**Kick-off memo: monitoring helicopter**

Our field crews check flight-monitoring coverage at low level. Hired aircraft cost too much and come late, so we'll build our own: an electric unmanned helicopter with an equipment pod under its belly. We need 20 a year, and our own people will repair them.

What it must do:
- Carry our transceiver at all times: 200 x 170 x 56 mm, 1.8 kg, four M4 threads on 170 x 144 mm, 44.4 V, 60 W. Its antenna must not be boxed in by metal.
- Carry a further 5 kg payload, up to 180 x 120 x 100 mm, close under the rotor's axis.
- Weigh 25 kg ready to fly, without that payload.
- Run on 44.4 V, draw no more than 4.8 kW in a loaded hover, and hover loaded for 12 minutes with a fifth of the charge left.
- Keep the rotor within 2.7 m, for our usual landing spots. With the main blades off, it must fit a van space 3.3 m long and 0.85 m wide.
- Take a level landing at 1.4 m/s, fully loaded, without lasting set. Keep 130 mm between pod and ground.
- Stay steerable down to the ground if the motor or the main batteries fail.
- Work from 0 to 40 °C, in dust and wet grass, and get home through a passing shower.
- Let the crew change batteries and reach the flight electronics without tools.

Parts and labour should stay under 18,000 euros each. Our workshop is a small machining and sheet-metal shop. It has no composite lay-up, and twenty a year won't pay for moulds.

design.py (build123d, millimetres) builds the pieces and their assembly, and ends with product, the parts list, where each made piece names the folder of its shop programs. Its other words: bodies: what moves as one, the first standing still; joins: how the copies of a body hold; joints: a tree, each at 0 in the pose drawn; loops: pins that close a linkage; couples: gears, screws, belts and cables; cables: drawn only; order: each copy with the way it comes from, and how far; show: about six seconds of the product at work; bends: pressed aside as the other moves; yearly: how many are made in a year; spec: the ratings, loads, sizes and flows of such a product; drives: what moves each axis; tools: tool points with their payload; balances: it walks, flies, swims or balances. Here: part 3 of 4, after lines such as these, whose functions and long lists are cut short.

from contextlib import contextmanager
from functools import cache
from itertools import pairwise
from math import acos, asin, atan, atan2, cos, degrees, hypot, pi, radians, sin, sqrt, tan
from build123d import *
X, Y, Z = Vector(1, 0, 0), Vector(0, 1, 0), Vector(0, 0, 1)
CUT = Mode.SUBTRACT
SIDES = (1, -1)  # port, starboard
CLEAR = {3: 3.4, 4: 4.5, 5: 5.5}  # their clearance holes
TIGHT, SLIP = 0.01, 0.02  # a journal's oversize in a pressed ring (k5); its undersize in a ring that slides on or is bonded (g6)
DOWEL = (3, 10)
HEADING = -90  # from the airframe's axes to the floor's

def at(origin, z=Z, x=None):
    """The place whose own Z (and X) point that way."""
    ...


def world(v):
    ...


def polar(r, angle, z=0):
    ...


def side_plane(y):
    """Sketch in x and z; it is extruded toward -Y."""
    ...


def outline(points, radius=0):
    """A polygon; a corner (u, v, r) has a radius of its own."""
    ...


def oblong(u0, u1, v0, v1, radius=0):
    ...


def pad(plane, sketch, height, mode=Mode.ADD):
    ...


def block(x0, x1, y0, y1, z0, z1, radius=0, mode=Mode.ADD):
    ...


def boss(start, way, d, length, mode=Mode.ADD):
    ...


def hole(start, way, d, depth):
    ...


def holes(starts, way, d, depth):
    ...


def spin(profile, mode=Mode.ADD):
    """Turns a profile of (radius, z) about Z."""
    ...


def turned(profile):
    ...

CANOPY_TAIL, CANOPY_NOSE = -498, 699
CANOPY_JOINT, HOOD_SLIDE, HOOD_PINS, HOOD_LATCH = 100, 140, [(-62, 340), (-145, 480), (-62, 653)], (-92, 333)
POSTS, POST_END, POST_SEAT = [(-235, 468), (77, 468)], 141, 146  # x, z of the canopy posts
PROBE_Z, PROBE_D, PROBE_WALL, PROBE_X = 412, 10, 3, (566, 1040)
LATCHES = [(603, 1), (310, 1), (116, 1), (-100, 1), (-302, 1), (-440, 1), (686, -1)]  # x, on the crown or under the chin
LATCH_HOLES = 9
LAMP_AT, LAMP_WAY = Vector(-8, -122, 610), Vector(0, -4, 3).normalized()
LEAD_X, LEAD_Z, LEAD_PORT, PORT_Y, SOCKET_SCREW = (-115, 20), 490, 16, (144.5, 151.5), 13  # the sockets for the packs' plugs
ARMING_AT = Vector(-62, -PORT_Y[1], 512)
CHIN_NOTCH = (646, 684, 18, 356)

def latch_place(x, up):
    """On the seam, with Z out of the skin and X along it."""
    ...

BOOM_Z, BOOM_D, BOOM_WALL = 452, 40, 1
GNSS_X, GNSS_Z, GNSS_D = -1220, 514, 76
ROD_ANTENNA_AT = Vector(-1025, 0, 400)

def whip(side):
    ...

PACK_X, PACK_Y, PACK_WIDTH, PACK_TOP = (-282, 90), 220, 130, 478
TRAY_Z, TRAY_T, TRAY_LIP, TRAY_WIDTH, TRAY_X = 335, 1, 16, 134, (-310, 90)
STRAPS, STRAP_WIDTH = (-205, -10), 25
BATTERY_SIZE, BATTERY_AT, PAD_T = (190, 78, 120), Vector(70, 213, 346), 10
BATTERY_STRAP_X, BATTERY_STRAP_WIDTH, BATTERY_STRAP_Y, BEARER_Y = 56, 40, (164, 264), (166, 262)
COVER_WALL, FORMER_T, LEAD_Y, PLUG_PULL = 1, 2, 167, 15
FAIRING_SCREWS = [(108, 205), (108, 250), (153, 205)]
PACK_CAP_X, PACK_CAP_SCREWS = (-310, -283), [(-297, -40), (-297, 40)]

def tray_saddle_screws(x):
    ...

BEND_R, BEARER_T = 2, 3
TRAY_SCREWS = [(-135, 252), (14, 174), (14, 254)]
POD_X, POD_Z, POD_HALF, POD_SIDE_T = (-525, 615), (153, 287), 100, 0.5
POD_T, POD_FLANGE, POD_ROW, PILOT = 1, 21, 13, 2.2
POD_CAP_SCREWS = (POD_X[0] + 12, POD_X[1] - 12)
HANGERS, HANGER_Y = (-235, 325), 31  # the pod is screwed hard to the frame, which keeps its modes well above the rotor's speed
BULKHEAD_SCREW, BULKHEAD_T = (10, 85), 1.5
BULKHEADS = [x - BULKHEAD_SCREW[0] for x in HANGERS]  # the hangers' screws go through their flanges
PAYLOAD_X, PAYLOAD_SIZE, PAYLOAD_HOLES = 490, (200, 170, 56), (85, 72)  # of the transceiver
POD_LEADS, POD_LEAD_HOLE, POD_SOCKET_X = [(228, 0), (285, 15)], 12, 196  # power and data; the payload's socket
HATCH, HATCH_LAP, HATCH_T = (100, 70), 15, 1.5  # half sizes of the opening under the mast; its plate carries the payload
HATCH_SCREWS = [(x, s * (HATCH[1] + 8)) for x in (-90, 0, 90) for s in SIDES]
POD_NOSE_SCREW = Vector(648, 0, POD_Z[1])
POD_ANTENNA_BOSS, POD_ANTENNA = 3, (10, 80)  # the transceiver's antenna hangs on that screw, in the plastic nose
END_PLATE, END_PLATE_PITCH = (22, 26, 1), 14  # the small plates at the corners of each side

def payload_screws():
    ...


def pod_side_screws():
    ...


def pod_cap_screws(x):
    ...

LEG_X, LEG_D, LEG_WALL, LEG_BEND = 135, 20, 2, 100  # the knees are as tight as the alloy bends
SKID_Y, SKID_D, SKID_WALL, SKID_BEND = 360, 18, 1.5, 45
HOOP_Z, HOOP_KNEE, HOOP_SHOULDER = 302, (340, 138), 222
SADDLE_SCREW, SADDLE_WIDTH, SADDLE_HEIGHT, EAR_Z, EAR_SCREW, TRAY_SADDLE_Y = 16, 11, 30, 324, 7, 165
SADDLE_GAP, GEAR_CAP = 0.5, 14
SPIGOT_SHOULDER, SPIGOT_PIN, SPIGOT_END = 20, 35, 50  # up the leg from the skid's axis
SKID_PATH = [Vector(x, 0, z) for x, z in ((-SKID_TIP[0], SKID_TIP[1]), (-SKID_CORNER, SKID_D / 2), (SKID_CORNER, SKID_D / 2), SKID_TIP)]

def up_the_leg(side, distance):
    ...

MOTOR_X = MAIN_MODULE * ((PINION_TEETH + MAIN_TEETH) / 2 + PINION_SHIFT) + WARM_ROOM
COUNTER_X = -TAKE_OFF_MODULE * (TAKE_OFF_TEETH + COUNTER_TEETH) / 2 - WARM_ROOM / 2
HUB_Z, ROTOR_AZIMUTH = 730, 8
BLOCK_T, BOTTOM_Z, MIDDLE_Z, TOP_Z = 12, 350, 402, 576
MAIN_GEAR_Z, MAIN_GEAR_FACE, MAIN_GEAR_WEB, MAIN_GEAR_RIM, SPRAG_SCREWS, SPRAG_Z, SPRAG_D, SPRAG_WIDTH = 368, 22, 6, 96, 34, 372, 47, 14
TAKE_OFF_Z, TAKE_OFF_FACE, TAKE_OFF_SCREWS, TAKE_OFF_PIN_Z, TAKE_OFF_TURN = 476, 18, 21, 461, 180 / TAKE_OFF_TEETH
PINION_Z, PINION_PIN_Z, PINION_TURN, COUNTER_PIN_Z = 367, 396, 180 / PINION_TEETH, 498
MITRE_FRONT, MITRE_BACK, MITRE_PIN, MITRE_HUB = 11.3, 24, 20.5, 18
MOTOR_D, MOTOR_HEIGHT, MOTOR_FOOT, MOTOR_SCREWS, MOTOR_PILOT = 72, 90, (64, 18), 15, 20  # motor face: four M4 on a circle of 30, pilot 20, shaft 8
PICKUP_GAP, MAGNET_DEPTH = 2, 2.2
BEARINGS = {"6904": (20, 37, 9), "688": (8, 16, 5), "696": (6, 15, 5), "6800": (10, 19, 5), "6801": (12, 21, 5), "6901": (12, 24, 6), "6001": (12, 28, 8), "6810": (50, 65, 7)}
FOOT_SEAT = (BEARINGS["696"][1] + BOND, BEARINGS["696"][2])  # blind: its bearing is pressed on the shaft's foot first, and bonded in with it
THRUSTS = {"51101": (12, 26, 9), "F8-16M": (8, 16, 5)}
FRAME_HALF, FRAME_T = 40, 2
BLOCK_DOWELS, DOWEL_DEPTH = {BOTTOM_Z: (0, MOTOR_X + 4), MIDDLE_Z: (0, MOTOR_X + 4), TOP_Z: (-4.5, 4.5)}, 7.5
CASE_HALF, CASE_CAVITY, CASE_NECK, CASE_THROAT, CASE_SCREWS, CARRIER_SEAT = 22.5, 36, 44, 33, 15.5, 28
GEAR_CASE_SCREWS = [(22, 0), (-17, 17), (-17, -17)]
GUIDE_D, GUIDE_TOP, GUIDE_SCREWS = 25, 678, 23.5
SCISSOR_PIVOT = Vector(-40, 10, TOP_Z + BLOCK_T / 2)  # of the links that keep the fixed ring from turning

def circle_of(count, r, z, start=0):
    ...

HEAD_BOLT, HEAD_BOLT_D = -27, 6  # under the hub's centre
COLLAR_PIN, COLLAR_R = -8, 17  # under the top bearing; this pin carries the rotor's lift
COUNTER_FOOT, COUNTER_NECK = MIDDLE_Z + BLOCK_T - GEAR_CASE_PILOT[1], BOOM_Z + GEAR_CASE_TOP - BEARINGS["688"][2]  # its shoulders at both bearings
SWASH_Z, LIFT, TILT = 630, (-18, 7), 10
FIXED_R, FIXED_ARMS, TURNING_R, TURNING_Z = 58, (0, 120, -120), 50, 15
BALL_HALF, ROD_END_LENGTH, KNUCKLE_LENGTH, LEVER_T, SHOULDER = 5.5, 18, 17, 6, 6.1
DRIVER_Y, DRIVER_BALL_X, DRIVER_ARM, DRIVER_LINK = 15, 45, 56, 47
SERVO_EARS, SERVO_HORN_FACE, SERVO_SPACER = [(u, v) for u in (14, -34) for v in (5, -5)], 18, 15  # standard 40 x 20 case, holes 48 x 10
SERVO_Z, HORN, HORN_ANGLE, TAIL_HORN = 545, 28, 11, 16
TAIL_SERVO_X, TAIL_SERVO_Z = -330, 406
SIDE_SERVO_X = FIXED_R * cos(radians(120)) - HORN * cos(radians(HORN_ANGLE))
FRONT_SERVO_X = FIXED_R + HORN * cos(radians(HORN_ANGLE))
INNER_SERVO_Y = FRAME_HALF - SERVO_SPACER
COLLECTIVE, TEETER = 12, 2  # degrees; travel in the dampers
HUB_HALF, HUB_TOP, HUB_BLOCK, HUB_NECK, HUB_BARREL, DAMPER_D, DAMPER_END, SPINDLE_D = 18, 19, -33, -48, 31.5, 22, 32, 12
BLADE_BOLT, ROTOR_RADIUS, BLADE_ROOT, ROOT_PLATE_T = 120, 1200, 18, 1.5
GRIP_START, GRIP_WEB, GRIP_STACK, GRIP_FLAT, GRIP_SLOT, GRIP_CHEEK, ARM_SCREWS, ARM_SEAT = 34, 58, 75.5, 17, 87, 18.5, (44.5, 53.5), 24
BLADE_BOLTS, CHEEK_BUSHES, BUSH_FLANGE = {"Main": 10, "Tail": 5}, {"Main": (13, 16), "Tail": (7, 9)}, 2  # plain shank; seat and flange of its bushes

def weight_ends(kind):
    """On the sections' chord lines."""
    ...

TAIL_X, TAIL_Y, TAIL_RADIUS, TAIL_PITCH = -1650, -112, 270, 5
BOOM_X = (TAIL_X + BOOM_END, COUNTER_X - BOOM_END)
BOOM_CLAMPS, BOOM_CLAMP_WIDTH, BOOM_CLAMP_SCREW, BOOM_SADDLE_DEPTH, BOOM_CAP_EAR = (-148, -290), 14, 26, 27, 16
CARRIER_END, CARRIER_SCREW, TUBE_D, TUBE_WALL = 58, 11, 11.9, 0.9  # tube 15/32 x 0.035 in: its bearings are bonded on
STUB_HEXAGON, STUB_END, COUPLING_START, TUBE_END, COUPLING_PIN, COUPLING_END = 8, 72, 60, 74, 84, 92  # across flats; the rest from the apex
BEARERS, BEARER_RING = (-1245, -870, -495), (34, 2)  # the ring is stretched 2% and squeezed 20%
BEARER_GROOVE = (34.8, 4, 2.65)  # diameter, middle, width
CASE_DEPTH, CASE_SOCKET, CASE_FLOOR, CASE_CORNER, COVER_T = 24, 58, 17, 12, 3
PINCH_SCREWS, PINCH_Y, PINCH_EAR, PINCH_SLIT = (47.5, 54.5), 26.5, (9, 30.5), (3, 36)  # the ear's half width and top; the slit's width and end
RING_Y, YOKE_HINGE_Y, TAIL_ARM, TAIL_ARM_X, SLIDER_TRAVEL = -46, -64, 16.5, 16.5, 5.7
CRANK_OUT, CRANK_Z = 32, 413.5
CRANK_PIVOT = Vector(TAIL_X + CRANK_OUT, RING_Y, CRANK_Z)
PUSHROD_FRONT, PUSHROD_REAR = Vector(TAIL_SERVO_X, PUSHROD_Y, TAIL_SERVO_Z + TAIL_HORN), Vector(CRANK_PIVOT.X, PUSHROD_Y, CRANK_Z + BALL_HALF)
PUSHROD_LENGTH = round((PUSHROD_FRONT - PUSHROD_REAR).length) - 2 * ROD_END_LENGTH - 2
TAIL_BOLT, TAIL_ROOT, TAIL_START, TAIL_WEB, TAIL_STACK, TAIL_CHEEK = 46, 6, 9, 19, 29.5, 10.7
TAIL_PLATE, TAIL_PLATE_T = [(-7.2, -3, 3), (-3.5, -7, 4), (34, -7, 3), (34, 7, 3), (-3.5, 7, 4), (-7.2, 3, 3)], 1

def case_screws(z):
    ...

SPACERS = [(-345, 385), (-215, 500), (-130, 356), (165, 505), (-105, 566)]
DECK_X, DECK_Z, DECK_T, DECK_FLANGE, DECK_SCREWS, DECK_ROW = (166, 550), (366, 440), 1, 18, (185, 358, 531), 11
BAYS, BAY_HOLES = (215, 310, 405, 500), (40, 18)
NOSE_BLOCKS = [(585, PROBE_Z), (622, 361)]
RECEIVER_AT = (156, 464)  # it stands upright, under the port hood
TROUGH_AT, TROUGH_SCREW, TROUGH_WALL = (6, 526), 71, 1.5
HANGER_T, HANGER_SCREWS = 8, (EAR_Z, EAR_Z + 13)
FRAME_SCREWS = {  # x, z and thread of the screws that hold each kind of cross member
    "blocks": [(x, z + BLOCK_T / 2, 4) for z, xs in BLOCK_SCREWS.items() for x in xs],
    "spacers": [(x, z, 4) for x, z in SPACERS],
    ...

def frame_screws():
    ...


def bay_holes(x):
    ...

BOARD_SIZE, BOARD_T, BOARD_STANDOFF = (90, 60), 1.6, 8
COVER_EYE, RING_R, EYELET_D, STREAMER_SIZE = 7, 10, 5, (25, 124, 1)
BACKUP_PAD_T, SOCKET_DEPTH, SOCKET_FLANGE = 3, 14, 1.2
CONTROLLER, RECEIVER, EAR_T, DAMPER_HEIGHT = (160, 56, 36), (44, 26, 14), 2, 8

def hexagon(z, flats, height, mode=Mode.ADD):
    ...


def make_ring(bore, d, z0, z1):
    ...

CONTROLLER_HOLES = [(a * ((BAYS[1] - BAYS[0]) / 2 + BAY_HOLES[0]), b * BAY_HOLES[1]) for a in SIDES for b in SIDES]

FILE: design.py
def make_socket(screw_hole):
    with BuildPart() as part:
        boss((0, 0, 0), -Z, LEAD_PORT - 0.3, SOCKET_DEPTH)
        block(-16.5, 16.5, -10, 10, 0, SOCKET_FLANGE, 8)
        hole((0, 0, SOCKET_FLANGE), -Z, 8, SOCKET_DEPTH - 1)
        holes([(s * SOCKET_SCREW, 0, 0) for s in SIDES], Z, screw_hole, SOCKET_FLANGE)
    return part.part


def make_pack_plug():
    """Its lead leaves along X."""
    with BuildPart() as part:
        spin([(0, -11), (3.5, -11), (4 + TIGHT, -10), (4 + TIGHT, SOCKET_FLANGE), (10, SOCKET_FLANGE), (10, 36, 4), (0, 36)])
        boss((0, 0, LEAD_Y - PORT_Y[1]), X, 11, 16)
    return part.part


def make_head_damper():
    """Free size: hub, spindle and spacer squeeze it."""
    return make_ring(SPINDLE_D - 0.3, DAMPER_D + 0.3, HUB_HALF, DAMPER_END + 0.4)


PICKUP_REACH = FRAME_HALF + FRAME_T - COLLAR_R - PICKUP_GAP


def make_speed_pickup():
    return turned([(0, -PICKUP_REACH), (2.5, -PICKUP_REACH), (2.5, 0), (4.5, 0), (4.5, 6), (0, 6)])


def make_payload():
    length, width, height = PAYLOAD_SIZE
    with BuildPart() as part:
        block(-length / 2, length / 2, -width / 2, width / 2, 0, height, 6)
        holes([(x - PAYLOAD_X, y, 0) for x, y in payload_screws()], Z, 4, 9)
    return part.part


def make_pod_antenna():
    d, length = POD_ANTENNA
    return turned([(0, 7), (1.5, 7), (1.5, 0), (d / 2, 0), (d / 2, length, 2), (0, length)])


def make_battery():
    length, width, height = BATTERY_SIZE
    with BuildPart() as part:
        pad(Plane.YZ.offset(-length / 2), oblong(-width / 2, width / 2, 0, height, 4), length)
    return part.part


def make_battery_pad():
    with BuildPart() as part:
        block(-BATTERY_SIZE[0] / 2, TRAY_X[1] - BATTERY_AT.X - 3, -32, 32, -PAD_T, 0, 5)
    return part.part


def make_battery_strap():
    """Round the battery and, through the tray, round the bearer; about the battery's middle plane."""
    half, top, low, lip = BATTERY_SIZE[1] / 2, BATTERY_AT.Z + BATTERY_SIZE[2], TRAY_Z - BEARER_T, TRAY_Z + TRAY_T + 1
    inner, outer = (y - BATTERY_AT.Y for y in BEARER_Y)
    with BuildPart() as part:
        for grow, mode in ((1.2, Mode.ADD), (0, CUT)):
            sides = [[(edge + s * (0.3 + grow), low - grow, 0.2 + grow), (edge + s * (0.3 + grow), lip), (s * (half + grow), top - 12), (s * (half + grow), top + grow, 4 + grow)]
                     for s, edge in ((1, outer), (-1, inner))]
            pad(Plane.YZ.offset(-BATTERY_STRAP_WIDTH / 2), outline(sides[0] + sides[1][::-1]), BATTERY_STRAP_WIDTH, mode)
    return part.part


def make_strap():
    half, low = TRAY_WIDTH / 2 + 0.1, TRAY_Z - BEARER_T
    with BuildPart() as part:
        for grow, mode in ((1.2, Mode.ADD), (0, CUT)):
            port = [(half + grow, low - grow, 4 + grow), (half + grow, TRAY_Z + TRAY_LIP + 1), (PACK_WIDTH / 2 + grow, TRAY_Z + 2 * TRAY_LIP), (PACK_WIDTH / 2 + grow, PACK_TOP + grow, 6 + grow)]
            pad(Plane.YZ.offset(-STRAP_WIDTH / 2), outline(port + [(-p[0], *p[1:]) for p in port[::-1]]), STRAP_WIDTH, mode)
    return part.part


def make_latch():
    with BuildPart() as part:
        block(-6, 6, -13, 13, 0, 1.2, 4)
        pad(Plane.XY.offset(1.2), oblong(-11, 11, -5.5, 5.5, 4), 5)
        fillet(part.faces().sort_by(Axis.Z)[-1].edges(), 2)
        holes([(0, s * LATCH_HOLES, 0) for s in SIDES], Z, 2.4, 1.2)
    return part.part


def make_grommet(d, t):
    r = d / 2
    return turned([(r - 3, -2.5), (r - 0.5, -2.5), (r + 0.8, -0.6), (r + 0.8, 0), (r, 0), (r, t), (r + 2.5, t), (r + 2.5, t + 2.5, 1), (r - 3, t + 2.5)])


def make_eyelet():
    """As set, rolled over behind the cloth."""
    t = STREAMER_SIZE[2]
    return turned([(2, -0.4), (4.5, -0.4), (4.5, 0), (EYELET_D / 2, 0), (EYELET_D / 2, t), (3.7, t), (3.7, t + 0.4), (2, t + 0.4)])


def make_skid_plug():
    r = SKID_D / 2 - SKID_WALL + 0.15
    return turned([(0, 3), (SKID_D / 2, 3, 2), (SKID_D / 2, 0), (r, 0), (r, -9), (r - 1, -10), (r - 2, -10), (r - 2, 0), (0, 0)])


def make_lamp_base():
    return turned([(0, -6), (5.9, -6), (5.9, 0), (19, 0), (19, 8, 2), (0, 8)])


def make_lamp_dome():
    return turned([(0, 8), (15, 8), (15, 22, 13), (0, 22)])


def make_arming_plug():
    with BuildPart() as part:
        block(-11, 11, -9, 9, -22, 8, 1)
        block(-20, 20, -11, 11, 0, 1.2, 3)
        holes([(s * 16, 0, 0) for s in SIDES], Z, 2.4, 1.2)
    return part.part


def make_camera():
    """With its yoke, whose foot reaches back to the lower nose block."""
    x, z = NOSE_BLOCKS[1]
    with BuildPart() as part:
        block(x - 11, CHIN_NOTCH[0] + 12, -9, 9, z - 11, z - 9, 2)
        pad(side_plane(15), outline([(650, z - 9), (668, z - 9), (681, 338, 6), (681, 304, 2), (650, 304, 8)]), 30)
        boss((681, 0, 331), X, 22, 11)
        hole((692, 0, 331), -X, 18, 2)
        boss((662, -17, 329), Y, 14, 34)
        holes([(x + s * 6, 0, z - 11) for s in SIDES], Z, CLEAR[3], 2)
    return part.part


def make_camera_lens():
    with BuildPart() as part:
        boss((690, 0, 331), X, 18, 2.5)
    return part.part


def make_gnss_antenna():
    return turned([(0, -8), (5, -8), (5, 0), (GNSS_D / 2, 0), (GNSS_D / 2, 10, 4), (0, 10)])


def make_rod_antenna():
    return turned([(0, -12), (5, -12), (5, 0), (16, 0), (13, 30), (6.5, 34), (6, 120), (8.5, 126), (8.5, 172), (5, 178), (3, 318, 2), (0, 318)])


def make_whip_antenna():
    return turned([(0, -8), (3, -8), (3, 0), (6, 0), (6, 12), (4.5, 14), (4, 92, 2), (0, 92)])


def make_split_ring():
    with BuildPart() as part:
        Torus(RING_R, 0.6)
    return part.part


def make_probe_grommet():
    return turned([(4.85, -6), (6.4, -6), (6.4, 0), (9, 0), (9, 4, 2), (4.85, 4)])


def make_standoff():
    with BuildPart() as part:
        hexagon(0, 5.5, BOARD_STANDOFF)
        boss((0, 0, 0), -Z, 3, 5)
        hole((0, 0, BOARD_STANDOFF), -Z, 3, 6)
    return part.part


# ---------------------------------------------------------------- putting it together
# Socket screws are class 12.9; those without a lock nut are set with threadlocker.
# Spring pins and clinch nuts are pressed, but drawn at their seats' size
places, bodies, joins, joints, loops = {}, {"frame": []}, [], [], []
order = [[]]


def add_copy(piece, place, body="frame"):
    places.setdefault(piece, []).append(Rot(Z=HEADING) * place)
    name = f"{piece}-{len(places[piece])}"
    bodies.setdefault(body, []).append(name)
    return name


def step(names, way=None, travel=40, **more):
    order[-1].append({"put": names, **({"from": world(way), "travel": travel} if way is not None and order[-1] else {}), **more})


def join(a, b, how):
    joins.append([a, b, how])


def fit(piece, place, way=None, travel=40, body="frame", **held):
    """One copy, the way it comes from, and its joins: press=copy, glue=copy and so on."""
    name = add_copy(piece, place, body)
    step([name], way, travel)
    for how, other in held.items():
        join(name, other, how)
    return name


def screws(piece, spots, way, body="frame", travel=25):
    """Fasteners with their heads toward the way."""
    names = [add_copy(piece, at(spot, way), body) for spot in spots]
    step(names, way, travel)
    return names


def clinch_nuts(spots, way, sheet, d=3):
    for nut in screws(f"Clinch nut M{d}", spots, way, travel=10):
        join(nut, sheet, "press")


def bolts(d, length, spots, way, grip):
    """Button screws through a grip, with lock nuts."""
    screws(f"Button screw M{d}x{length}", spots, way, travel=length + 5)
    screws(f"Lock nut M{d}", [Vector(spot) - way * grip for spot in spots], -way, travel=10)


@contextmanager
def group(name, way=None, travel=60, **more):
    order.append([])
    yield
    steps = order.pop()
    order[-1].append({"group": name, "steps": steps})
    if len(order[-1]) == 1:
        order[-1].append({"put": ["@" + name]})
    else:
        step(["@" + name], way, travel, **more)


def bearing(name, place, way, turns_with, housing, body="frame", travel=20, how="press"):
    """Presses or bonds a bearing into its housing, and gives the inner ring."""
    inner, outer = add_copy(f"Bearing {name} inner", place, turns_with), add_copy(f"Bearing {name} outer", place, body)
    step([inner, outer], way, travel)
    join(outer, housing, how)
    return inner


def shaft_bearing(name, place, way, turns_with, shaft, travel=20):
    """Presses a bearing on its shaft by the inner ring, and gives the outer ring."""
    inner, outer = add_copy(f"Bearing {name} inner", place, turns_with), add_copy(f"Bearing {name} outer", place)
    step([inner, outer], way, travel)
    join(inner, shaft, "press")
    return outer


def spring_pin(size, centre, way, body, *through):
    name = fit(f"Spring pin {size}", at(centre, way), way, 35, body)
    for other in through:
        join(name, other, "press")


def joint(name, kind, on, moves, where, axis, travel=None, **more):
    joints.append({"name": name, "type": kind, "on": on, "moves": moves, "at": world(where), "axis": world(axis), **({"range": travel} if travel else {}), **more})


def close_loop(link, body, where):
    loops.append({"between": [link, body], "at": world(where), "axis": (0, 0, 1), "type": "ball"})


def rod_end(centre, bolt, toward, link, body, left=False):
    """One end of each turnbuckle has a left-hand thread."""
    along, hand = (toward - centre).normalized(), " left-hand" * left
    if link != "pushrod":
        fit("Thin nut M3" + hand, at(centre + along * ROD_END_LENGTH, along), -along, 14, link)
    step([add_copy("Rod end" + hand, at(centre, along, bolt - along * bolt.dot(along)), link), add_copy("Rod end ball" + hand, at(centre, bolt), body)], -along, 14)


def ball_screw(centre, bolt, body, length=16):
    screws(f"Cap screw M3x{length}", [centre + bolt * BALL_HALF], bolt, body)


def ball_link(name, kind, a, bolt_a, body_a, b, bolt_b, body_b, lengths):
    with group(name, (bolt_a + bolt_b).normalized(), 25):
        fit(f"Turnbuckle {kind}", at((a + b) / 2, b - a), body=name)
        rod_end(a, bolt_a, b, name, body_a)
        rod_end(b, bolt_b, a, name, body_b, left=True)
    ball_screw(a, bolt_a, body_a, lengths[0])
    ball_screw(b, bolt_b, body_b, lengths[1])
    joint(name, "ball", body_a, name, a, (b - a).normalized())
    close_loop(name, body_b, b)


def hinged_link(name, a, pin, body_a, b, bolt, body_b, way):
    along = (b - a).normalized()
    with group(name, way, 25):
        fit("Turnbuckle short", at((a + along * KNUCKLE_LENGTH + b - along * ROD_END_LENGTH) / 2, along), body=name)
        fit("Thin nut M3", at(a + along * KNUCKLE_LENGTH, along), -along, 14, name)
        fit("Knuckle", at(a, pin, along), -along, 14, name)
        rod_end(b, bolt, a, name, body_b, left=True)
    screws("Shoulder screw", [a + pin * SHOULDER / 2], pin, body_a)
    ball_screw(b, bolt, body_b)
    joint(name, "hinge", body_a, name, a, pin)
    close_loop(name, body_b, b)


def scissor(name, pivot, ball, pin, body, ring, way):
    """An arm and a link that let a swashplate ring rise and tilt, but not turn against the body."""
    chord = ball + pin * LEVER_T / 2 - pivot
    opening = acos((DRIVER_ARM ** 2 + chord.length ** 2 - DRIVER_LINK ** 2) / (2 * DRIVER_ARM * chord.length))
    along = chord.normalized().rotate(Axis((0, 0, 0), pin), -degrees(opening))
    fit("Driver arm", at(pivot + pin * 0.05, pin, along), pin, 15, f"{name} arm")
    screws("Shoulder screw", [pivot + pin * SHOULDER], pin, body, 15)
    joint(f"{name} arm", "hinge", body, f"{name} arm", pivot + pin * LEVER_T / 2, pin)
    hinged_link(f"{name} link", pivot + along * DRIVER_ARM - pin * LEVER_T / 2, -pin, f"{name} arm", ball, pin, ring, way)


def servo(name, origin, out, end, horn, kind="Cyclic servo", spacers=False):
    """Gives the centre of the ball on its horn."""
    plane = Plane(origin, x_dir=end, z_dir=out)
    ears = [plane.from_local_coords((u, v, 0)) for u, v in SERVO_EARS]
    spacer_copies = [add_copy("Servo spacer", at(p, -out)) for p in ears] if spacers else []
    if spacers:
        step(spacer_copies, out, 20)
    pair = [add_copy(f"{kind} case", Location(plane)), add_copy(f"{kind} output", Location(plane), name)]
    step(pair, out, 45)
    behind = out * (FRAME_T + SERVO_SPACER * spacers)
    step([add_copy("Servo nut plate", at((a + b) / 2 - behind, -out, end * s)) for (a, b), s in zip((ears[:2], ears[2:]), SIDES)], -out, 35)
    screws("Button screw M3x25" if spacers else "Button screw M3x10", [p + out * 2.5 for p in ears], out, travel=30)
    fit(f"{kind} horn", at(origin, out, horn), out, 12, name, press=pair[1])  # a tight spline
    screws("Button screw M3x6", [origin + out * SERVO_HORN_FACE], out, name, 12)
    servo_pairs[name] = pair
    joint(name, "hinge", "frame", name, origin + out * 7, out)  # its travel, 55 each way at most, follows from the linkage's ranges
    return origin + out * (SERVO_HORN_FACE + BALL_HALF) + horn * (HORN if kind == "Cyclic servo" else TAIL_HORN)


def side_frame(side):
    """A plate with its posts, its servos, the receiver and the speed pickup."""
    out, y = Y * side, side * (FRAME_HALF + FRAME_T)
    fit("Side frame", Location(side_plane(max(y, y - side * FRAME_T))))
    for x, z in POSTS:
        fit("Canopy post", at((x, y, z), out), out, 20)
        screws("Button screw M4x8", [(x, side * FRAME_HALF, z)], -out)
    name = "port servo" if side > 0 else "starboard servo"
    horn_balls[name] = servo(name, Vector(SIDE_SERVO_X, y, SERVO_Z), out, X, X.rotate(Axis.Y, -HORN_ANGLE)), out
    if side > 0:
        horn_balls["front servo"] = servo("front servo", Vector(FRONT_SERVO_X, INNER_SERVO_Y, SERVO_Z), -Y, -X, (-X).rotate(Axis.Y, HORN_ANGLE), spacers=True), -Y
        servo("tail servo", Vector(TAIL_SERVO_X, INNER_SERVO_Y, TAIL_SERVO_Z), -Y, X, Z, "Tail servo", spacers=True)
        fit("Receiver", at((RECEIVER_AT[0], y, RECEIVER_AT[1]), Y, Z), Y)
        bolts(3, 10, [(RECEIVER_AT[0], y + EAR_T, RECEIVER_AT[1] + s * 28) for s in SIDES], Y, EAR_T + FRAME_T)
        fit("Speed pickup", at((0, y, TOP_Z + COLLAR_PIN), Y), Y)
        screws("Lock nut M5", [(0, FRAME_HALF, TOP_Z + COLLAR_PIN)], -Y)
    x, z = TROUGH_AT
    fit("Lead trough", at((x, y, z), Z, X * side), out, 30)
    bolts(3, 10, [(x + s * TROUGH_SCREW, y + side * TROUGH_WALL, z) for s in SIDES], out, TROUGH_WALL + FRAME_T)


def screw_frame(side, rows):
    for d in (3, 4):
        if spots := [(x, side * (FRAME_HALF + FRAME_T), z) for x, z, size in rows if size == d]:
            screws(f"Button screw M{d}x8", spots, Y * side)


servo_pairs, horn_balls = {}, {}
FRONT_APEX, TAIL_APEX = Vector(COUNTER_X, 0, BOOM_Z), Vector(TAIL_X, 0, BOOM_Z)


def bearing_block(piece, z):
    name = fit(piece, Pos(Z=z))
    for s in SIDES:
        for dowel in screws("Dowel pin 3x10", [(x, s * (FRAME_HALF - DOWEL_DEPTH), z + BLOCK_T / 2) for x in BLOCK_DOWELS[z]], Y * s, travel=12):
            join(dowel, name, "press")
    return name


def fit_gear_case(middle):
    with group("counter shaft", Z, 30):
        shaft = fit("Counter shaft", Pos(X=COUNTER_X), body="counter shaft")
        gear = fit("Mitre gear", at(FRONT_APEX, -Z, -X), -Z, 40, "counter shaft")
        spring_pin("3x18", FRONT_APEX - Z * MITRE_PIN, Y, "counter shaft", gear, shaft)
        join(shaft_bearing("696", Pos(COUNTER_X, 0, COUNTER_FOOT - FOOT_SEAT[1]), -Z, "counter shaft", shaft), middle, "glue")
    with group("gear case", Z, 100):
        case = fit("Gear case", Pos(FRONT_APEX))
        join(bearing("688", Pos(COUNTER_X, 0, COUNTER_NECK), Z, "counter shaft", case), shaft, "glue")
    screws("Cap screw M3x20", [(COUNTER_X + x, y, MIDDLE_Z) for x, y in GEAR_CASE_SCREWS], -Z)
    gear = fit("Counter gear", Pos(COUNTER_X, 0, TAKE_OFF_Z), Z, 40, "counter shaft")
    spring_pin("3x16", (COUNTER_X, 0, COUNTER_PIN_Z), Y, "counter shaft", gear, shaft)

def fit_drive():
    top = MIDDLE_Z + BLOCK_T
    middle = bearing_block("Middle block", MIDDLE_Z)
    rings = [bearing("6904", Pos(Z=top - 9), Z, "rotor", middle)]
    fit_gear_case(middle)
    step([add_copy("Motor stator", Pos(MOTOR_X, 0, top)), add_copy("Motor rotor", Pos(MOTOR_X, 0, top) * Rot(Z=PINION_TURN), "motor")], Z, 70)
    screws("Cap screw M4x20", [p + X * MOTOR_X for p in circle_of(4, MOTOR_SCREWS, MIDDLE_Z, 45)], -Z)
    pinion = fit("Pinion", Pos(MOTOR_X, 0, PINION_Z) * Rot(Z=PINION_TURN), -Z, 50, "motor")
    spring_pin("3x16", (MOTOR_X, 0, PINION_PIN_Z), polar(1, 90 + PINION_TURN), "motor", pinion, "Motor rotor-1")
    mast = fit("Mast", Location(), -Z, 330, "rotor")
    fit("Clutch spacer", Location(), -Z, 60, "rotor")
    fit("Mast key", Location(), X, 10, "rotor", glue=mast)
    with group("main gear", -Z):
        hub = fit("Sprag hub", Pos(Z=MAIN_GEAR_Z), body="rotor")
        clutch = fit("Sprag clutch", Pos(Z=SPRAG_Z), Z, 20, "rotor", press=hub)
        fit("Hub key", Location(), Z, 20, "rotor", glue=hub)
        fit("Main gear", Pos(Z=MAIN_GEAR_Z), -Z, 25, "rotor")
        screws("Button screw M4x12", circle_of(6, SPRAG_SCREWS, MAIN_GEAR_Z), -Z, "rotor")
    join(clutch, mast, "glue")  # the clutch is drawn locked, as under power; it lets the rotor overrun the main gear
    fit("Mast spacer", Location(), -Z, 30, "rotor")
    with group("bottom block", -Z, 30):
        bottom = bearing_block("Bottom block", BOTTOM_Z)
        rings.append(bearing("6904", Pos(Z=BOTTOM_Z + BLOCK_T - 9), Z, "rotor", bottom))
        join(bearing("688", Pos(MOTOR_X, 0, BOTTOM_Z + BLOCK_T - 5), Z, "motor", bottom), "Motor rotor-1", "glue")
    turn = Rot(Z=TAKE_OFF_TURN)
    with group("take-off gear", Z, 290):
        hub = fit("Take-off hub", Pos(Z=TAKE_OFF_Z) * turn, body="rotor")
        fit("Take-off gear", Pos(Z=TAKE_OFF_Z) * turn, Z, 20, "rotor")
        screws("Button screw M4x25", circle_of(4, TAKE_OFF_SCREWS, TAKE_OFF_Z + TAKE_OFF_FACE, 45 + TAKE_OFF_TURN), Z, "rotor")
    spring_pin("4x30", (0, 0, TAKE_OFF_PIN_Z), polar(1, 90 + TAKE_OFF_TURN), "rotor", hub, mast)
    with group("mast collar", Z, 170):
        collar = fit("Mast collar", Pos(Z=TOP_Z), body="rotor")
        for s in SIDES:
            fit("Magnet", at((s * (COLLAR_R - MAGNET_DEPTH), 0, TOP_Z + COLLAR_PIN), X * s), X * s, 10, "rotor", glue=collar)
    spring_pin("4x30", (0, 0, TOP_Z + COLLAR_PIN), Y, "rotor", collar, mast)
    with group("top block", Z, 160):
        upper = bearing_block("Top block", TOP_Z)
        rings.append(bearing("6904", Pos(Z=TOP_Z), -Z, "rotor", upper))
        fit("Swash guide", Pos(Z=TOP_Z + BLOCK_T), Z)
        screws("Button screw M3x12", circle_of(4, GUIDE_SCREWS, TOP_Z + BLOCK_T + 4, 45), Z)
    for ring in rings:
        join(ring, mast, "glue")
    joint("main rotor", "hinge", "frame", "rotor", (0, 0, TOP_Z + 4), Z)
    joint("motor", "hinge", "frame", "motor", (MOTOR_X, 0, top + 20), Z)
    joint("counter shaft", "hinge", "frame", "counter shaft", FRONT_APEX, Z)


def fit_decks():
    """The bare board and the backup battery lie on the lower deck, out of what falls through the vents."""
    for z, cased in zip(DECK_Z, ({"Distribution block": BAYS[0], "Regulator": BAYS[1]}, {"Modem": BAYS[2]})):
        with group(f"deck at {z}", -Y, 100):
            deck, lower, controller = fit("Deck", at((0, 0, z), -Z, X)), z == DECK_Z[0], sum(BAYS[:2]) / 2
            used = bay_holes(BAYS[2]) if lower else [(controller + u, v) for u, v in CONTROLLER_HOLES] + bay_holes(BAYS[3])
            clinch_nuts([(u, v, z - DECK_T) for u, v in used + [p for x in cased.values() for p in bay_holes(x)[::3]]], -Z, deck)
            for s in SIDES:
                clinch_nuts([(x, s * (FRAME_HALF - DECK_T), z - DECK_ROW) for x in DECK_SCREWS], -Y * s, deck)
            for name, x in cased.items():
                fit(name, Pos(x, 0, z), Z)
                screws("Button screw M3x6", [(u, v, z + EAR_T) for u, v in bay_holes(x)[::3]], Z)
            if lower:
                screws("Standoff", [(u, v, z) for u, v in bay_holes(BAYS[2])], Z)
                fit("Servo power board", Pos(BAYS[2], 0, z + BOARD_STANDOFF), Z)
                screws("Button screw M3x6", [(u, v, z + BOARD_STANDOFF + BOARD_T) for u, v in bay_holes(BAYS[2])], Z)
                tape = fit("Backup pad", Pos(BAYS[3], 0, z), Z, glue=deck)
                fit("Backup battery", Pos(BAYS[3], 0, z), Z, glue=tape)  # hook and loop, which peels apart
            else:
                fit("Speed controller", Pos(controller, 0, z), Z)
                screws("Button screw M3x6", [(controller + u, v, z + EAR_T) for u, v in CONTROLLER_HOLES], Z)
                screws("Autopilot damper", [(u, v, z) for u, v in bay_holes(BAYS[3])], Z)
                fit("Autopilot", Pos(BAYS[3], 0, z + DAMPER_HEIGHT), Z)
                screws("Button screw M3x6", [(u, v, z + DAMPER_HEIGHT + EAR_T) for u, v in bay_holes(BAYS[3])], Z)
        screw_frame(1, [row for row in FRAME_SCREWS["decks"] if row[1] == z - DECK_ROW])


def cross_members(piece, spots, rows, way):
    """Each is screwed to the port frame as soon as it is there."""
    count = len(rows) // len(spots)
    for k, place in enumerate(spots):
        fit(piece, place, way, 90)
        screw_frame(1, rows[k * count:(k + 1) * count])


def fit_frame():
    with group("port frame", Y, 120):
        side_frame(1)
    screw_frame(1, FRAME_SCREWS["blocks"])
    cross_members("Frame spacer", [at((x, -FRAME_HALF, z), Y) for x, z in SPACERS], FRAME_SCREWS["spacers"], -Y)
    cross_members("Boom saddle", [at((x - BOOM_CLAMP_WIDTH / 2, 0, BOOM_Z), X, Y) for x in BOOM_CLAMPS], FRAME_SCREWS["boom"], -Y)
    cross_members("Nose block", [at((x, 0, z), X, Y) for x, z in NOSE_BLOCKS], FRAME_SCREWS["nose"], -Y)
    cross_members("Gear saddle", [at((s * LEG_X, FRAME_HALF, HOOP_Z), -Y, X) for s in SIDES], FRAME_SCREWS["gear"], -Z)
    cross_members("Pod hanger", [at((x - HANGER_T / 2, 0, POD_Z[1]), X, Y) for x in HANGERS], FRAME_SCREWS["hangers"], -Z)
    fit_decks()
    with group("starboard frame", -Y, 120):
        side_frame(-1)
    screw_frame(-1, [row for row in frame_screws() if row not in FRAME_SCREWS["gear"]])
    step([add_copy("Gear saddle", at((s * LEG_X, SADDLE_WIDTH - FRAME_HALF, HOOP_Z), -Y, X)) for s in SIDES], -Z)
    screw_frame(-1, FRAME_SCREWS["gear"])


def grip(kind, hub, span, nose, body, shaft_body):
    """A grip with its bearings, screwed to the end of its spindle."""
    inner, thrust, outer, start, web, stack = {"Main": ("6901", "51101", "6001", GRIP_START, GRIP_WEB, GRIP_STACK), "Tail": ("688", "F8-16M", "688", TAIL_START, TAIL_WEB, TAIL_STACK)}[kind]
    on = lambda r: at(hub + span * r, span, nose)
    with group(body, span, stack):
        housing = fit(f"{kind} grip", on(0), body=body)
        bearing(inner, on(start), -span, shaft_body, housing, body)
        step([add_copy(f"Thrust {thrust} housing washer", on(web), body), add_copy(f"Thrust {thrust} shaft washer", on(web), shaft_body)], span, 90)
        fit(f"{kind} shim", on(web + THRUSTS[thrust][2]), span, 80, shaft_body)
        bearing(outer, on(stack - BEARINGS[outer][2]), span, shaft_body, housing, body, 80, "press" if kind == "Main" else "glue")
    size, washer = ("M8x16", 1.6) if kind == "Main" else ("M5x10", 1)
    fit(f"Washer {size[:2]}", on(stack), span, 70, shaft_body)
    screws(f"Cap screw {size}", [hub + span * (stack + washer)], span, shaft_body, 85)
    joint(body + " pitch", "hinge", shaft_body, body, hub + span * web, span)
    return housing


def rotor_frame(x, y, z=0):
    return Vector(x, y, z).rotate(Axis.Z, ROTOR_AZIMUTH)


def main_grip_axes(side):
    return rotor_frame(side, 0), rotor_frame(0, -side * cos(radians(COLLECTIVE)), sin(radians(COLLECTIVE)))


def tail_grip_axes(side):
    return X * side, Vector(0, sin(radians(TAIL_PITCH)), side * cos(radians(TAIL_PITCH)))


HUB, SWASH, TAIL_HUB_AT = Z * HUB_Z, Z * SWASH_Z, Vector(TAIL_X, TAIL_Y, BOOM_Z)
ENDS = {1: "front", -1: "rear"}


def fit_head():
    span, across = rotor_frame(1, 0), rotor_frame(0, 1)
    with group("swashplate", Z, 120):
        fixed = fit("Fixed ring", Pos(SWASH), body="fixed ring")
        outer = add_copy("Swash bearing outer", Pos(SWASH), "fixed ring")
        step([add_copy("Swash bearing ball", Pos(SWASH), "swash ball"), outer], Z)
        join(outer, fixed, "press")
        with group("turning ring", Z, 20):
            ring = fit("Turning ring", at(SWASH, Z, span), body="turning ring")
            join(bearing("6810", Pos(SWASH + Z * 7), -Z, "fixed ring", ring, "turning ring", how="glue"), fixed, "glue")
    joint("swash lift", "slide", "frame", "swash ball", SWASH, Z, LIFT, holds_by=servo_pairs["front servo"])  # all three servos hold it
    joint("swash", "ball", "swash ball", "fixed ring", SWASH, Z, {"tilt": (-TILT, TILT), "lean": (-TILT, TILT), "turn": (-2, 2)})
    scissor("stay", SCISSOR_PIVOT, Vector(-FIXED_R, SCISSOR_PIVOT.Y - LEVER_T / 2, SWASH_Z), Y, "frame", "fixed ring", -X)
    joint("turning ring", "hinge", "fixed ring", "turning ring", SWASH + Z * 10, Z)
    for name, angle in zip(("front servo", "port servo", "starboard servo"), FIXED_ARMS):
        ball, out = horn_balls[name]
        ball_link(name + " link", "servo", ball, out, name, polar(FIXED_R, angle, SWASH_Z), polar(1, angle), "fixed ring", (16, 20))
    with group("head", Z, 50):
        hub = fit("Hub", at(HUB, Z, span), body="rotor")
        for s in SIDES:
            fit("Head damper", at(HUB, span * s), span * s, 20, "rotor", press=hub)
        fit("Spindle", at(HUB, span), span, 110, "spindle")
        joint("teeter", "hinge", "rotor", "spindle", HUB, across, (-TEETER, TEETER), holds_by=["Head damper-1", "Spindle-1"])
        for s, end in ENDS.items():
            out, nose = main_grip_axes(s)
            fit("Damper spacer", at(HUB, out), out, 50, "spindle")
            grip("Main", HUB, out, nose, f"{end} grip", "spindle")
            fit("Pitch arm", at(HUB, nose.cross(out), nose), nose, 20, f"{end} grip")
            screws("Cap screw M4x16", [HUB + out * r + nose * ARM_SEAT for r in ARM_SCREWS], nose, f"{end} grip")
        fit("Head cap", Pos(Z=HUB_Z + HUB_TOP), Z, 20, "rotor")
        screws("Button screw M4x10", [(0, 0, HUB_Z + HUB_TOP + 5)], Z, "rotor")
    screws("Shoulder screw 6x35", [rotor_frame(-HUB_HALF, 0, HUB_Z + HEAD_BOLT)], -span, "rotor", 50)
    screws("Lock nut M5", [rotor_frame(HUB_HALF, 0, HUB_Z + HEAD_BOLT)], span, "rotor", 12)
    scissor("driver", rotor_frame(0, HUB_HALF, HUB_Z + HEAD_BOLT), rotor_frame(DRIVER_BALL_X, DRIVER_Y, SWASH_Z + TURNING_Z), across, "rotor", "turning ring", span)
    for s, end in ENDS.items():
        nose, side = main_grip_axes(s)[1], across * -s
        ball_link(f"{end} pitch link", "pitch", side * TURNING_R + Z * (SWASH_Z + TURNING_Z), side, "turning ring", HUB + nose * TURNING_R, nose, f"{end} grip", (16, 20))


def fit_torque_tube():
    along_boom, ends = at((0, 0, BOOM_Z), X, Z), ((FRONT_APEX, -X), (TAIL_APEX, X))
    boom = fit("Boom tube", along_boom)
    with group("torque tube", -X, BOOM_X[1] - BOOM_X[0] + 30):
        shaft = fit("Torque tube", along_boom, body="torque tube")
        for k, way in ((1, -X), (0, -X), (2, X)):
            spot = Vector(BEARERS[k], 0, BOOM_Z)
            with group(f"bearer {k + 1}", way, 780):
                bearer = fit("Tube bearer", at(spot, X, Z))
                fit("O-ring 34x2", at(spot + X * BEARER_GROOVE[1], X), X, 10, press=boom)  # held by its squeeze
                join(bearing("6801", at(spot, X), -X, "torque tube", bearer), shaft, "glue")
        for apex, way in ends:
            coupling = fit("Tube coupling", at(apex, way, Z), -way, 25, "torque tube", glue=shaft)
            spring_pin("3x14", apex + way * COUPLING_PIN, Y, "torque tube", shaft, coupling)
    for apex, way in ends:
        with group(f"tube end at {apex.X:.0f}", -way, 45):
            carrier = fit("Bearing carrier", at(apex, way, Z))
            far = bearing("6801", at(apex + way * (CARRIER_END - 5), way), way, "torque tube", carrier)
            with group(f"stub at {apex.X:.0f}", -way, 50):
                stub = fit("Tube stub", at(apex, way, Z), body="torque tube", glue=far)
                join(shaft_bearing("6801", at(apex + way * CARRIER_SEAT, way), way, "torque tube", stub, 50), carrier, "press")
            gear = fit("Mitre gear", at(apex, way, Z), -way, 20, "torque tube")
            spring_pin("3x18", apex + way * MITRE_PIN, Y, "torque tube", gear, stub)
    joint("torque tube", "hinge", "frame", "torque tube", (BOOM_X[1] - 2, 0, BOOM_Z), X)
    return boom


def fit_tail_rotor():
    case = at(TAIL_APEX, -Y, X)
    housing = fit("Tail case", case)
    with group("tail shaft", -Y, 50):
        shaft = fit("Tail shaft", case, body="tail rotor")
        gear = fit("Mitre gear", case, Y, 50, "tail rotor")
        spring_pin("3x18", TAIL_APEX - Y * MITRE_PIN, Z, "tail rotor", gear, shaft)
        join(shaft_bearing("696", at(TAIL_APEX + Y * CASE_FLOOR, Y), Y, "tail rotor", shaft), housing, "glue")
    with group("tail cover", -Y, 105):
        cover = fit("Tail cover", case)
        join(bearing("6800", at(TAIL_APEX - Y * CASE_DEPTH, -Y), Y, "tail rotor", cover), shaft, "glue")
    screws("Button screw M3x8", [Plane(case).from_local_coords(p) for p in case_screws(CASE_DEPTH + COVER_T)], -Y)
    with group("tail slider", -Y, 85):
        sleeve = fit("Tail slider", case, body="slider")
        with group("pitch ring", -Y, 30):
            ring = fit("Pitch ring", at(TAIL_APEX + Y * RING_Y, -Y, X), body="pitch ring")
            for y in (RING_Y + 5, RING_Y):
                join(bearing("6801", at(TAIL_APEX + Y * y, -Y), -Y, "slider", ring, "pitch ring", how="glue"), sleeve, "press")
        fit("Tail yoke", case, -Y, 25, "slider", glue=sleeve)
    joint("tail rotor", "hinge", "frame", "tail rotor", TAIL_APEX, Y)
    joint("tail slider", "slide", "tail rotor", "slider", TAIL_APEX + Y * RING_Y, -Y, (-SLIDER_TRAVEL, SLIDER_TRAVEL), holds_by=servo_pairs["tail servo"])
    joint("pitch ring", "hinge", "slider", "pitch ring", TAIL_APEX + Y * RING_Y, Y)
    hub = fit("Tail hub", at(TAIL_HUB_AT, X, Y), -Y, 25, "tail rotor")
    spring_pin("3x16", TAIL_HUB_AT, Z, "tail rotor", hub, shaft)
    for s, end in ENDS.items():
        span, nose = tail_grip_axes(s)
        grip("Tail", TAIL_HUB_AT, span, nose, f"{end} tail grip", "tail rotor")
        hinged_link(f"{end} tail link", TAIL_APEX + Vector(s * TAIL_ARM_X, YOKE_HINGE_Y, s * TAIL_ARM), span, "slider",
                    TAIL_HUB_AT + span * TAIL_ARM_X + nose * TAIL_ARM, nose, f"{end} tail grip", nose)


def fit_boom():
    boom = fit_torque_tube()
    with group("front shell", -X, 1200):
        shell = fit("Boom shell front", Location(), glue=boom)
        for s in SIDES:
            fit("Whip antenna", at(*whip(s)), whip(s)[1], 15, glue=shell)
    with group("rear shell", -X, 720):
        shell = fit("Boom shell rear", Location(), glue=boom)
        fit("GNSS antenna", Pos(GNSS_X, 0, GNSS_Z), Z, 15, glue=shell)
        fit("Rod antenna", at(ROD_ANTENNA_AT, -Z), -Z, 15, glue=shell)
    fit("Fin", Location(), -X, 140, glue=boom)
    along = (PUSHROD_FRONT - PUSHROD_REAR).normalized()
    with group("pushrod", -along, PUSHROD_LENGTH + 30):
        fit("Pushrod", at((PUSHROD_FRONT + PUSHROD_REAR - along * PUSHROD_LENGTH) / 2, along), body="pushrod")
        for end, way in ((PUSHROD_FRONT, along), (PUSHROD_REAR, -along)):
            fit("Stud M3x20", at(end - way * 9, way), way, 15, "pushrod")
        rod_end(PUSHROD_REAR, Z, PUSHROD_FRONT, "pushrod", "bell crank")
        fit("Bell crank", Pos(CRANK_PIVOT), -Z, 15, "bell crank")
        ball_screw(PUSHROD_REAR, Z, "bell crank")
    with group("tail rotor", -X, 60):
        fit_tail_rotor()
    for s in SIDES:
        screws("Button screw M3x10", [(BOOM_X[0] + CARRIER_SCREW, s * CASE_NECK / 2, BOOM_Z)], Y * s)
    screws("Cap screw M3x16", [TAIL_APEX + Vector(x, -PINCH_EAR[0], PINCH_Y) for x in PINCH_SCREWS], -Y)
    join("Tail case-1", boom, "clamp")
    screws("Shoulder screw", [CRANK_PIVOT - Z * (SHOULDER - 0.05)], -Z)
    stud = CRANK_PIVOT + Vector(-CRANK_OUT, 0, -LEVER_T / 2)
    step([add_copy("Ball stud", Pos(stud), "pitch ring"), add_copy("Ball cup", Pos(stud), "bell crank")], -Z, 20)
    join("Ball cup-1", "Bell crank-1", "press")
    joint("bell crank", "hinge", "frame", "bell crank", CRANK_PIVOT - Z * 3, Z)
    close_loop("pitch ring", "bell crank", stud)


def mount_boom():
    with group("boom", -X, 260):
        fit_boom()
    for s in SIDES:
        screws("Button screw M3x10", [(BOOM_X[1] - CARRIER_SCREW, s * CASE_NECK / 2, BOOM_Z)], Y * s)
    for k, x in enumerate(BOOM_CLAMPS):
        cap = fit("Boom cap", at((x - BOOM_CLAMP_WIDTH / 2, 0, BOOM_Z), X, Y), Z, 70, clamp="Boom tube-1")
        join(f"Boom saddle-{k + 1}", "Boom tube-1", "clamp")
        screws("Cap screw M4x25", [(x, s * BOOM_CLAMP_SCREW, BOOM_Z + BOOM_CAP_EAR) for s in SIDES], Z, travel=35)
    rod_end(PUSHROD_FRONT, -Y, PUSHROD_REAR, "pushrod", "tail servo")
    ball_screw(PUSHROD_FRONT, -Y, "tail servo")
    joint("pushrod", "ball", "tail servo", "pushrod", PUSHROD_FRONT, -X)
    close_loop("pushrod", "bell crank", PUSHROD_REAR)


def gear_clamp(x, y, saddle):
    hoop = "Gear hoop-1" if x > 0 else "Gear hoop-2"
    fit("Gear cap", at((x, y - SADDLE_WIDTH / 2, HOOP_Z), Y, X), -Z, 25, clamp=hoop)
    join(saddle, hoop, "clamp")
    screws("Button screw M4x25", [(x + s * SADDLE_SCREW, y, HOOP_Z - GEAR_CAP) for s in SIDES], -Z, travel=30)


def fit_landing_gear():
    with group("landing gear", -Z, 30):
        hoops = {x: add_copy("Gear hoop", Pos(X=x)) for x in (LEG_X, -LEG_X)}
        step(list(hoops.values()))
        for s, side in ((1, "port"), (-1, "starboard")):
            foot = up_the_leg(s, 0)
            up = up_the_leg(s, 1) - foot
            with group(f"{side} skid", -up, SPIGOT_END):
                skid = fit("Skid", Pos(Y=s * SKID_Y))
                spigots = {x: fit("Skid spigot", at(foot + X * x, up, X), up, 20, weld=skid, glue=hoop) for x, hoop in hoops.items()}  # TIG
                for tip, corner in (SKID_PATH[:2], SKID_PATH[:1:-1]):
                    way = (tip - corner).normalized()
                    fit("Skid plug", at(tip + Y * s * SKID_Y, way), way, 15, press=skid)
            for x, hoop in hoops.items():
                spring_pin("4x20", up_the_leg(s, SPIGOT_PIN) + X * x, X, "frame", hoop, spigots[x])
    for k, (side, s) in enumerate((side, s) for side in SIDES for s in SIDES):
        gear_clamp(s * LEG_X, side * (FRAME_HALF - SADDLE_WIDTH / 2), f"Gear saddle-{k + 1}")


def fit_pod():
    low, high = POD_Z
    with group("pod top", -Z, 30):
        top = fit("Pod top", at((0, 0, high), -Z, X))
        for x, y in POD_LEADS:
            fit("Pod grommet", Pos(x, y, high - POD_T), Z, 10, snap=top)
        fit("Payload socket", at((POD_SOCKET_X, 0, high - POD_T), -Z, Y), -Z, 20)
        bolts(3, 8, [(POD_SOCKET_X, s * SOCKET_SCREW, high - POD_T - SOCKET_FLANGE) for s in SIDES], -Z, POD_T + SOCKET_FLANGE)
        for x in BULKHEADS:
            with group(f"bulkhead at {x}", -Z, 40):
                bulkhead = fit("Pod bulkhead", at((x, 0, (low + high) / 2), X, Y))
                for z, way in ((low, Z), (high, -Z)):
                    clinch_nuts([Vector(x + BULKHEAD_SCREW[0], s * BULKHEAD_SCREW[1], z) + way * (POD_T + BULKHEAD_T) for s in SIDES], way, bulkhead)
        screws("Button screw M3x6", [(x + BULKHEAD_SCREW[0], s * BULKHEAD_SCREW[1], high) for x in BULKHEADS for s in SIDES], Z)
    screws("Button screw M4x12", [(x, s * HANGER_Y, high - POD_T - BULKHEAD_T) for x in HANGERS for s in SIDES], -Z)
    with group("pod floor", -Z, 110):
        clinch_nuts([(x, y, low + POD_T) for x, y in HATCH_SCREWS], Z, fit("Pod floor", Pos(Z=low)), 4)
        fit("Pod transceiver", Pos(PAYLOAD_X, 0, low + POD_T), Z)
        screws("Button screw M4x8", [(x, y, low) for x, y in payload_screws()], -Z)
    screws("Button screw M3x6", [(x + BULKHEAD_SCREW[0], s * BULKHEAD_SCREW[1], low) for x in BULKHEADS for s in SIDES], -Z)
    with group("pod nose", X, 70):
        fit("Pod nose", Location())
        fit("Pod antenna", at(POD_NOSE_SCREW - Z * POD_ANTENNA_BOSS, -Z), -X, 70)
        screws("Button screw M3x8", [POD_NOSE_SCREW], Z)
    fit("Pod cap", Location(), -X, 30)
    for s in SIDES:
        fit("Pod side", Location(side_plane(max(s * POD_HALF, s * (POD_HALF - POD_SIDE_T)))), Y * s, 30)
        screws("Tapping screw 2.9x6.5", [(x, s * POD_HALF, z) for x, z in pod_side_screws()], Y * s)
        spots = [Vector(u, s * POD_HALF, z) for x in POD_CAP_SCREWS for u, z in pod_cap_screws(x)]
        step([add_copy("Pod end plate", at((a + b) / 2, Y * s, X)) for a, b in zip(spots[::2], spots[1::2])], Y * s, 10)
        screws("Tapping screw 2.9x9.5", [spot + Y * s * END_PLATE[2] for spot in spots], Y * s)
    fit("Payload plate", Pos(Z=low - HATCH_T), -Z)
    screws("Button screw M4x8", [(x, y, low - HATCH_T) for x, y in HATCH_SCREWS], -Z)


def fit_probe_and_camera():
    fit("Probe", at((0, 0, PROBE_Z), X), X, 50)
    screws("Set screw M3x4", [(NOSE_BLOCKS[0][0] + s * 6, 0, PROBE_Z + PROBE_D / 2 + 4) for s in SIDES], Z)
    x, z = NOSE_BLOCKS[1]
    step([add_copy(name, Location()) for name in ("Camera", "Camera lens")], -Z, 20)
    screws("Button screw M3x6", [(x + s * 6, 0, z - 11) for s in SIDES], -Z)


def fit_latch(place):
    """Drawn shut, lever and keeper as one piece"""
    seat_ = Plane(place)
    fit("Canopy latch", place, seat_.z_dir, 12)
    screws("Tapping screw 2.2x6.5", [seat_.from_local_coords((0, s * LATCH_HOLES, 1.2)) for s in SIDES], seat_.z_dir, travel=10)


def fit_canopy():
    for s, side in ((1, "port"), (-1, "starboard")):
        with group(f"{side} canopy", Y * s, 200):
            rear = fit(f"Canopy rear {side}", Location())
            for pin in screws("Dowel pin 3x10", [(CANOPY_JOINT - DOWEL[1] / 2, -s * y, z) for y, z in HOOD_PINS], X, travel=10):
                join(pin, rear, "glue")
            way = Vector(0, -s * LAMP_WAY.Y, LAMP_WAY.Z)
            lamp = [add_copy(name, at((LAMP_AT.X, -s * LAMP_AT.Y, LAMP_AT.Z), way)) for name in ("Lamp base", "Lamp dome")]
            step(lamp, way, 15)
            join(lamp[0], rear, "glue")
            join(*lamp, "glue")
            panel = [("Pack socket", Vector(x, s * PORT_Y[1], LEAD_Z), SOCKET_SCREW) for x in LEAD_X]
            for piece, spot, reach in (*panel, ("Avionics switch" if s > 0 else "Arming plug", Vector(ARMING_AT.X, s * PORT_Y[1], ARMING_AT.Z), 16)):
                fit(piece, at(spot, Y * s, X), Y * s, 30)
                screws("Tapping screw 2.2x6.5", [spot + Vector(reach * k, s * SOCKET_FLANGE, 0) for k in SIDES], Y * s)
        screws("Button screw M4x12", [(u, s * POST_SEAT, v) for u, v in POSTS], Y * s)


def fit_hoods():
    for s, side in ((1, "port"), (-1, "starboard")):
        step([add_copy(f"Canopy front {side}", Location())], path=[world(X * HOOD_SLIDE), world(Y * s * 200)])
        fit_latch(at((CANOPY_JOINT, -s * HOOD_LATCH[0], HOOD_LATCH[1]), -Z, Y))
    for latch in LATCHES:
        fit_latch(latch_place(*latch))
    fit("Probe grommet", at((CANOPY_NOSE, 0, PROBE_Z), X), X, 360, press="Probe-1")
    eye = Vector(PROBE_X[1] + COVER_EYE, 0, PROBE_Z)
    cover = fit("Probe cover", at((PROBE_X[1], 0, PROBE_Z), X, Z), X, 15, "probe cover")
    joint("probe cover", "slide", "frame", "probe cover", (PROBE_X[1] - 4, 0, PROBE_Z), X, (0, 20), loose=True)
    tag = at(eye + Vector(0, 0.5, -2 * RING_R - 1.4), -Y, X)
    with group("streamer", -Z, 20):
        streamer = fit("Streamer", tag, body="probe cover")
        eyelet = fit("Eyelet", tag, Y, 10, "probe cover", stake=streamer)
    ring = add_copy("Split ring", at(eye - Z * (RING_R + 0.15), X), "probe cover")
    step([ring], in_place="opened")
    join(ring, cover, "linked")
    join(ring, eyelet, "linked")
    join(ring, streamer, "linked")


def tie(piece, place, *round_):
    strap = add_copy(piece, place)
    step([strap], in_place="tied")
    for other in round_:
        join(strap, other, "tie")


def fit_packs():
    for s, side in ((1, "port"), (-1, "starboard")):
        with group(f"{side} tray", path=[world(Z * (LEG_D / 2 + 2)), world(Y * s * 150)]):  # it comes off whole, by its two clamps
            fit("Tray bearer", at((0, 0, TRAY_Z - BEARER_T * (s > 0)), Z * s, X))
            saddles = {x: fit("Gear saddle", at((x, s * TRAY_SADDLE_Y + SADDLE_WIDTH / 2, HOOP_Z), -Y, X), -Z, 30) for x in (LEG_X, -LEG_X)}
            screws("Button screw M4x12", [(x, s * y, TRAY_Z) for x, y in tray_saddle_screws(LEG_X)], Z)
            tray = fit(f"Pack tray {side}", Pos(0, s * PACK_Y, TRAY_Z), Z, 20)
            screws("Button screw M4x12", [(x, s * y, TRAY_Z + TRAY_T) for x, y in tray_saddle_screws(-LEG_X)], Z)
            bolts(4, 12, [(x, s * y, TRAY_Z + TRAY_T) for x, y in TRAY_SCREWS], Z, TRAY_T + BEARER_T)
            seat_ = Vector(BATTERY_AT.X, s * BATTERY_AT.Y, BATTERY_AT.Z)
            fit("Battery pad", Pos(seat_), Z, 20, glue=tray)
            fit(f"Pack nose {side}", Location(), Z, 20)
            screws("Tapping screw 2.9x9.5", [(x, s * y, TRAY_Z - BEARER_T) for x, y in FAIRING_SCREWS], -Z)
            fit("Pack cap", Pos(Y=s * PACK_Y), Z, 25)
            screws("Tapping screw 2.9x9.5", [(x, s * PACK_Y + y, TRAY_Z) for x, y in PACK_CAP_SCREWS], -Z)
        for x, saddle in saddles.items():
            gear_clamp(x, s * TRAY_SADDLE_Y, saddle)
        battery = add_copy("Battery", Pos(seat_))
        step([battery], path=[world(-X * 80), world(Z * 8), world(Y * s * 150)])
        tie("Battery strap", at((BATTERY_STRAP_X, s * BATTERY_AT.Y, 0), Z, X * s), battery, tray)
        cover = add_copy(f"Pack cover {side}", Location())
        step([cover], path=[world(Z * TRAY_LIP), world(Y * s * 8), world(Z * 135)])
        join(cover, tray, "rests")
        for x in STRAPS:
            tie("Strap", Pos(x, s * PACK_Y, 0), cover, tray)
        for x in LEAD_X:
            plug = fit("Pack plug", at((x, s * PORT_Y[1], LEAD_Z), Y * s, -Z), Y * s, PLUG_PULL)
            join(plug, plug.replace("plug", "socket"), "press")  # in its spring contacts


FOLD = {"Main": (-113, 111), "Tail": (-94, 103)}  # until the blade meets the fork's throat


def fit_blades():
    for kind, hub, axes, bolt, cheek, tag in (("Main", HUB, main_grip_axes, BLADE_BOLT, GRIP_CHEEK, ""), ("Tail", TAIL_HUB_AT, tail_grip_axes, TAIL_BOLT, TAIL_CHEEK, " tail")):
        for k, (s, end) in enumerate(ENDS.items()):
            span, nose = axes(s)
            up, spot, body, holder = nose.cross(span), hub + span * bolt, f"{end}{tag} blade", f"{end}{tag} grip"
            root, t = (BLADE_ROOT, ROOT_PLATE_T) if kind == "Main" else (TAIL_ROOT, TAIL_PLATE_T)
            place = at(spot, up, span)
            for way in SIDES:
                fit(f"{kind} cheek bush", at(spot, up * way), up * way, 15, holder, press=f"{kind} grip-{k + 1}")
            with group(body, span, 50):
                made, (a, b) = fit(f"{kind} blade", place, body=body), weight_ends(kind)
                if kind == "Main":
                    fit("Root bush", place, up, 25, body, glue=made)
                weight, filler = ("Blade weight", "Groove filler") if kind == "Main" else ("Tail blade weight", "Tail groove filler")
                fit(weight, place * at(a, b - a), -up, 20, body, glue=made)
                step([poured := add_copy(filler, place, body)], in_place="poured")
                join(poured, made, "glue")
                plates = [fit(f"{kind} root plate", place * Pos(Z=z), up * way, 10, body, glue=made) for z, way in ((root / 2, 1), (-root / 2 - t, -1))]
            up = up if kind == "Main" else -up
            reach = up * (cheek + BUSH_FLANGE)  # the shank ends just inside the far bush, so the nut squeezes the blade
            screws("Shoulder screw 10x40" if kind == "Main" else "Shoulder screw 5x25", [spot + reach], up, holder, 55)
            screws("Lock nut M8" if kind == "Main" else "Lock nut M4", [spot - reach], -up, holder, 15)
            joint(body + " fold", "hinge", holder, body, spot, up, FOLD[kind], holds_by=[f"{kind} grip-{k + 1}", plates[0]])


for stage in (fit_drive, fit_frame, fit_head, mount_boom, fit_probe_and_camera, fit_landing_gear, fit_pod, fit_canopy, fit_packs, fit_hoods, fit_blades):
    stage()


# ---------------------------------------------------------------- cables
# Rail 44.4 V: two 12S packs in parallel, 91 A in the hover (16.9 minutes), 105 A with the payload (14.6 minutes) and 170 A at peak.
#   Each has two 8 AWG leads with locking plugs, keyed plus and minus, for sockets in the canopy; these lead to the distribution block (200 A, current sensor).
#   Speed controller (200 A): plus through the arming plug, which cuts the drive; minus direct; three phases to the motor.
#   Regulator, pod transceiver and payload socket: one twin lead each, behind a 10 A fuse of the block.
# Rail 8.4 V: regulator (30 A) and 2S backup battery, joined by diodes on the servo power board; 5 A running, 26 A with all servos stalled.
#   The backup comes through the avionics switch, which has its charging socket; the regulator is off when the packs are unplugged.
#   Three cyclic servos and the tail servo (6 A each at stall, own position sensors): one 20 AWG three-core lead each, from a 10 A plug behind a 7 A fuse.
#   Autopilot (3 A fuse; four servo signals out; it reads rail and backup apart) and both lamps (1.1 A fuse): one lead each from the board.
# Signals, powered by the autopilot: throttle to the speed controller, receiver with two whips, GNSS antenna, modem with rod antenna and camera,
#   data to the pod transceiver (a coaxial lead goes on to its antenna), and the air hose from the probe. Static pressure is taken at the autopilot.
#   The Hall pickup reads the mast's collar, past the freewheel, for the autopilot's governor and for autorotation. There is no rotor brake.
# Every lead ends in its unit's keyed plug, where it parts when boom or canopy comes off, and is tied to the frame; these plugs and ties are left out
cables = []


def cable(d, colour, *corners):
    """Straight runs between bends of three diameters' radius and a little more."""
    points = [Vector(p) for p in corners]
    ways = [(b - a).normalized() for a, b in zip(points, points[1:])]
    through = [(points[0], ways[0])]
    for p, before, after in zip(points[1:], ways, ways[1:]):
        back = max(3.1 * d * tan(radians(before.get_angle(after)) / 2), d)
        through += [(p - before * back, before), (p + after * back, after)]
    through.append((points[-1], ways[-1]))
    cables.append({"d": d, "finish": f"{colour} rubber", "through": [["frame", world(p), world(way)] for p, way in through]})
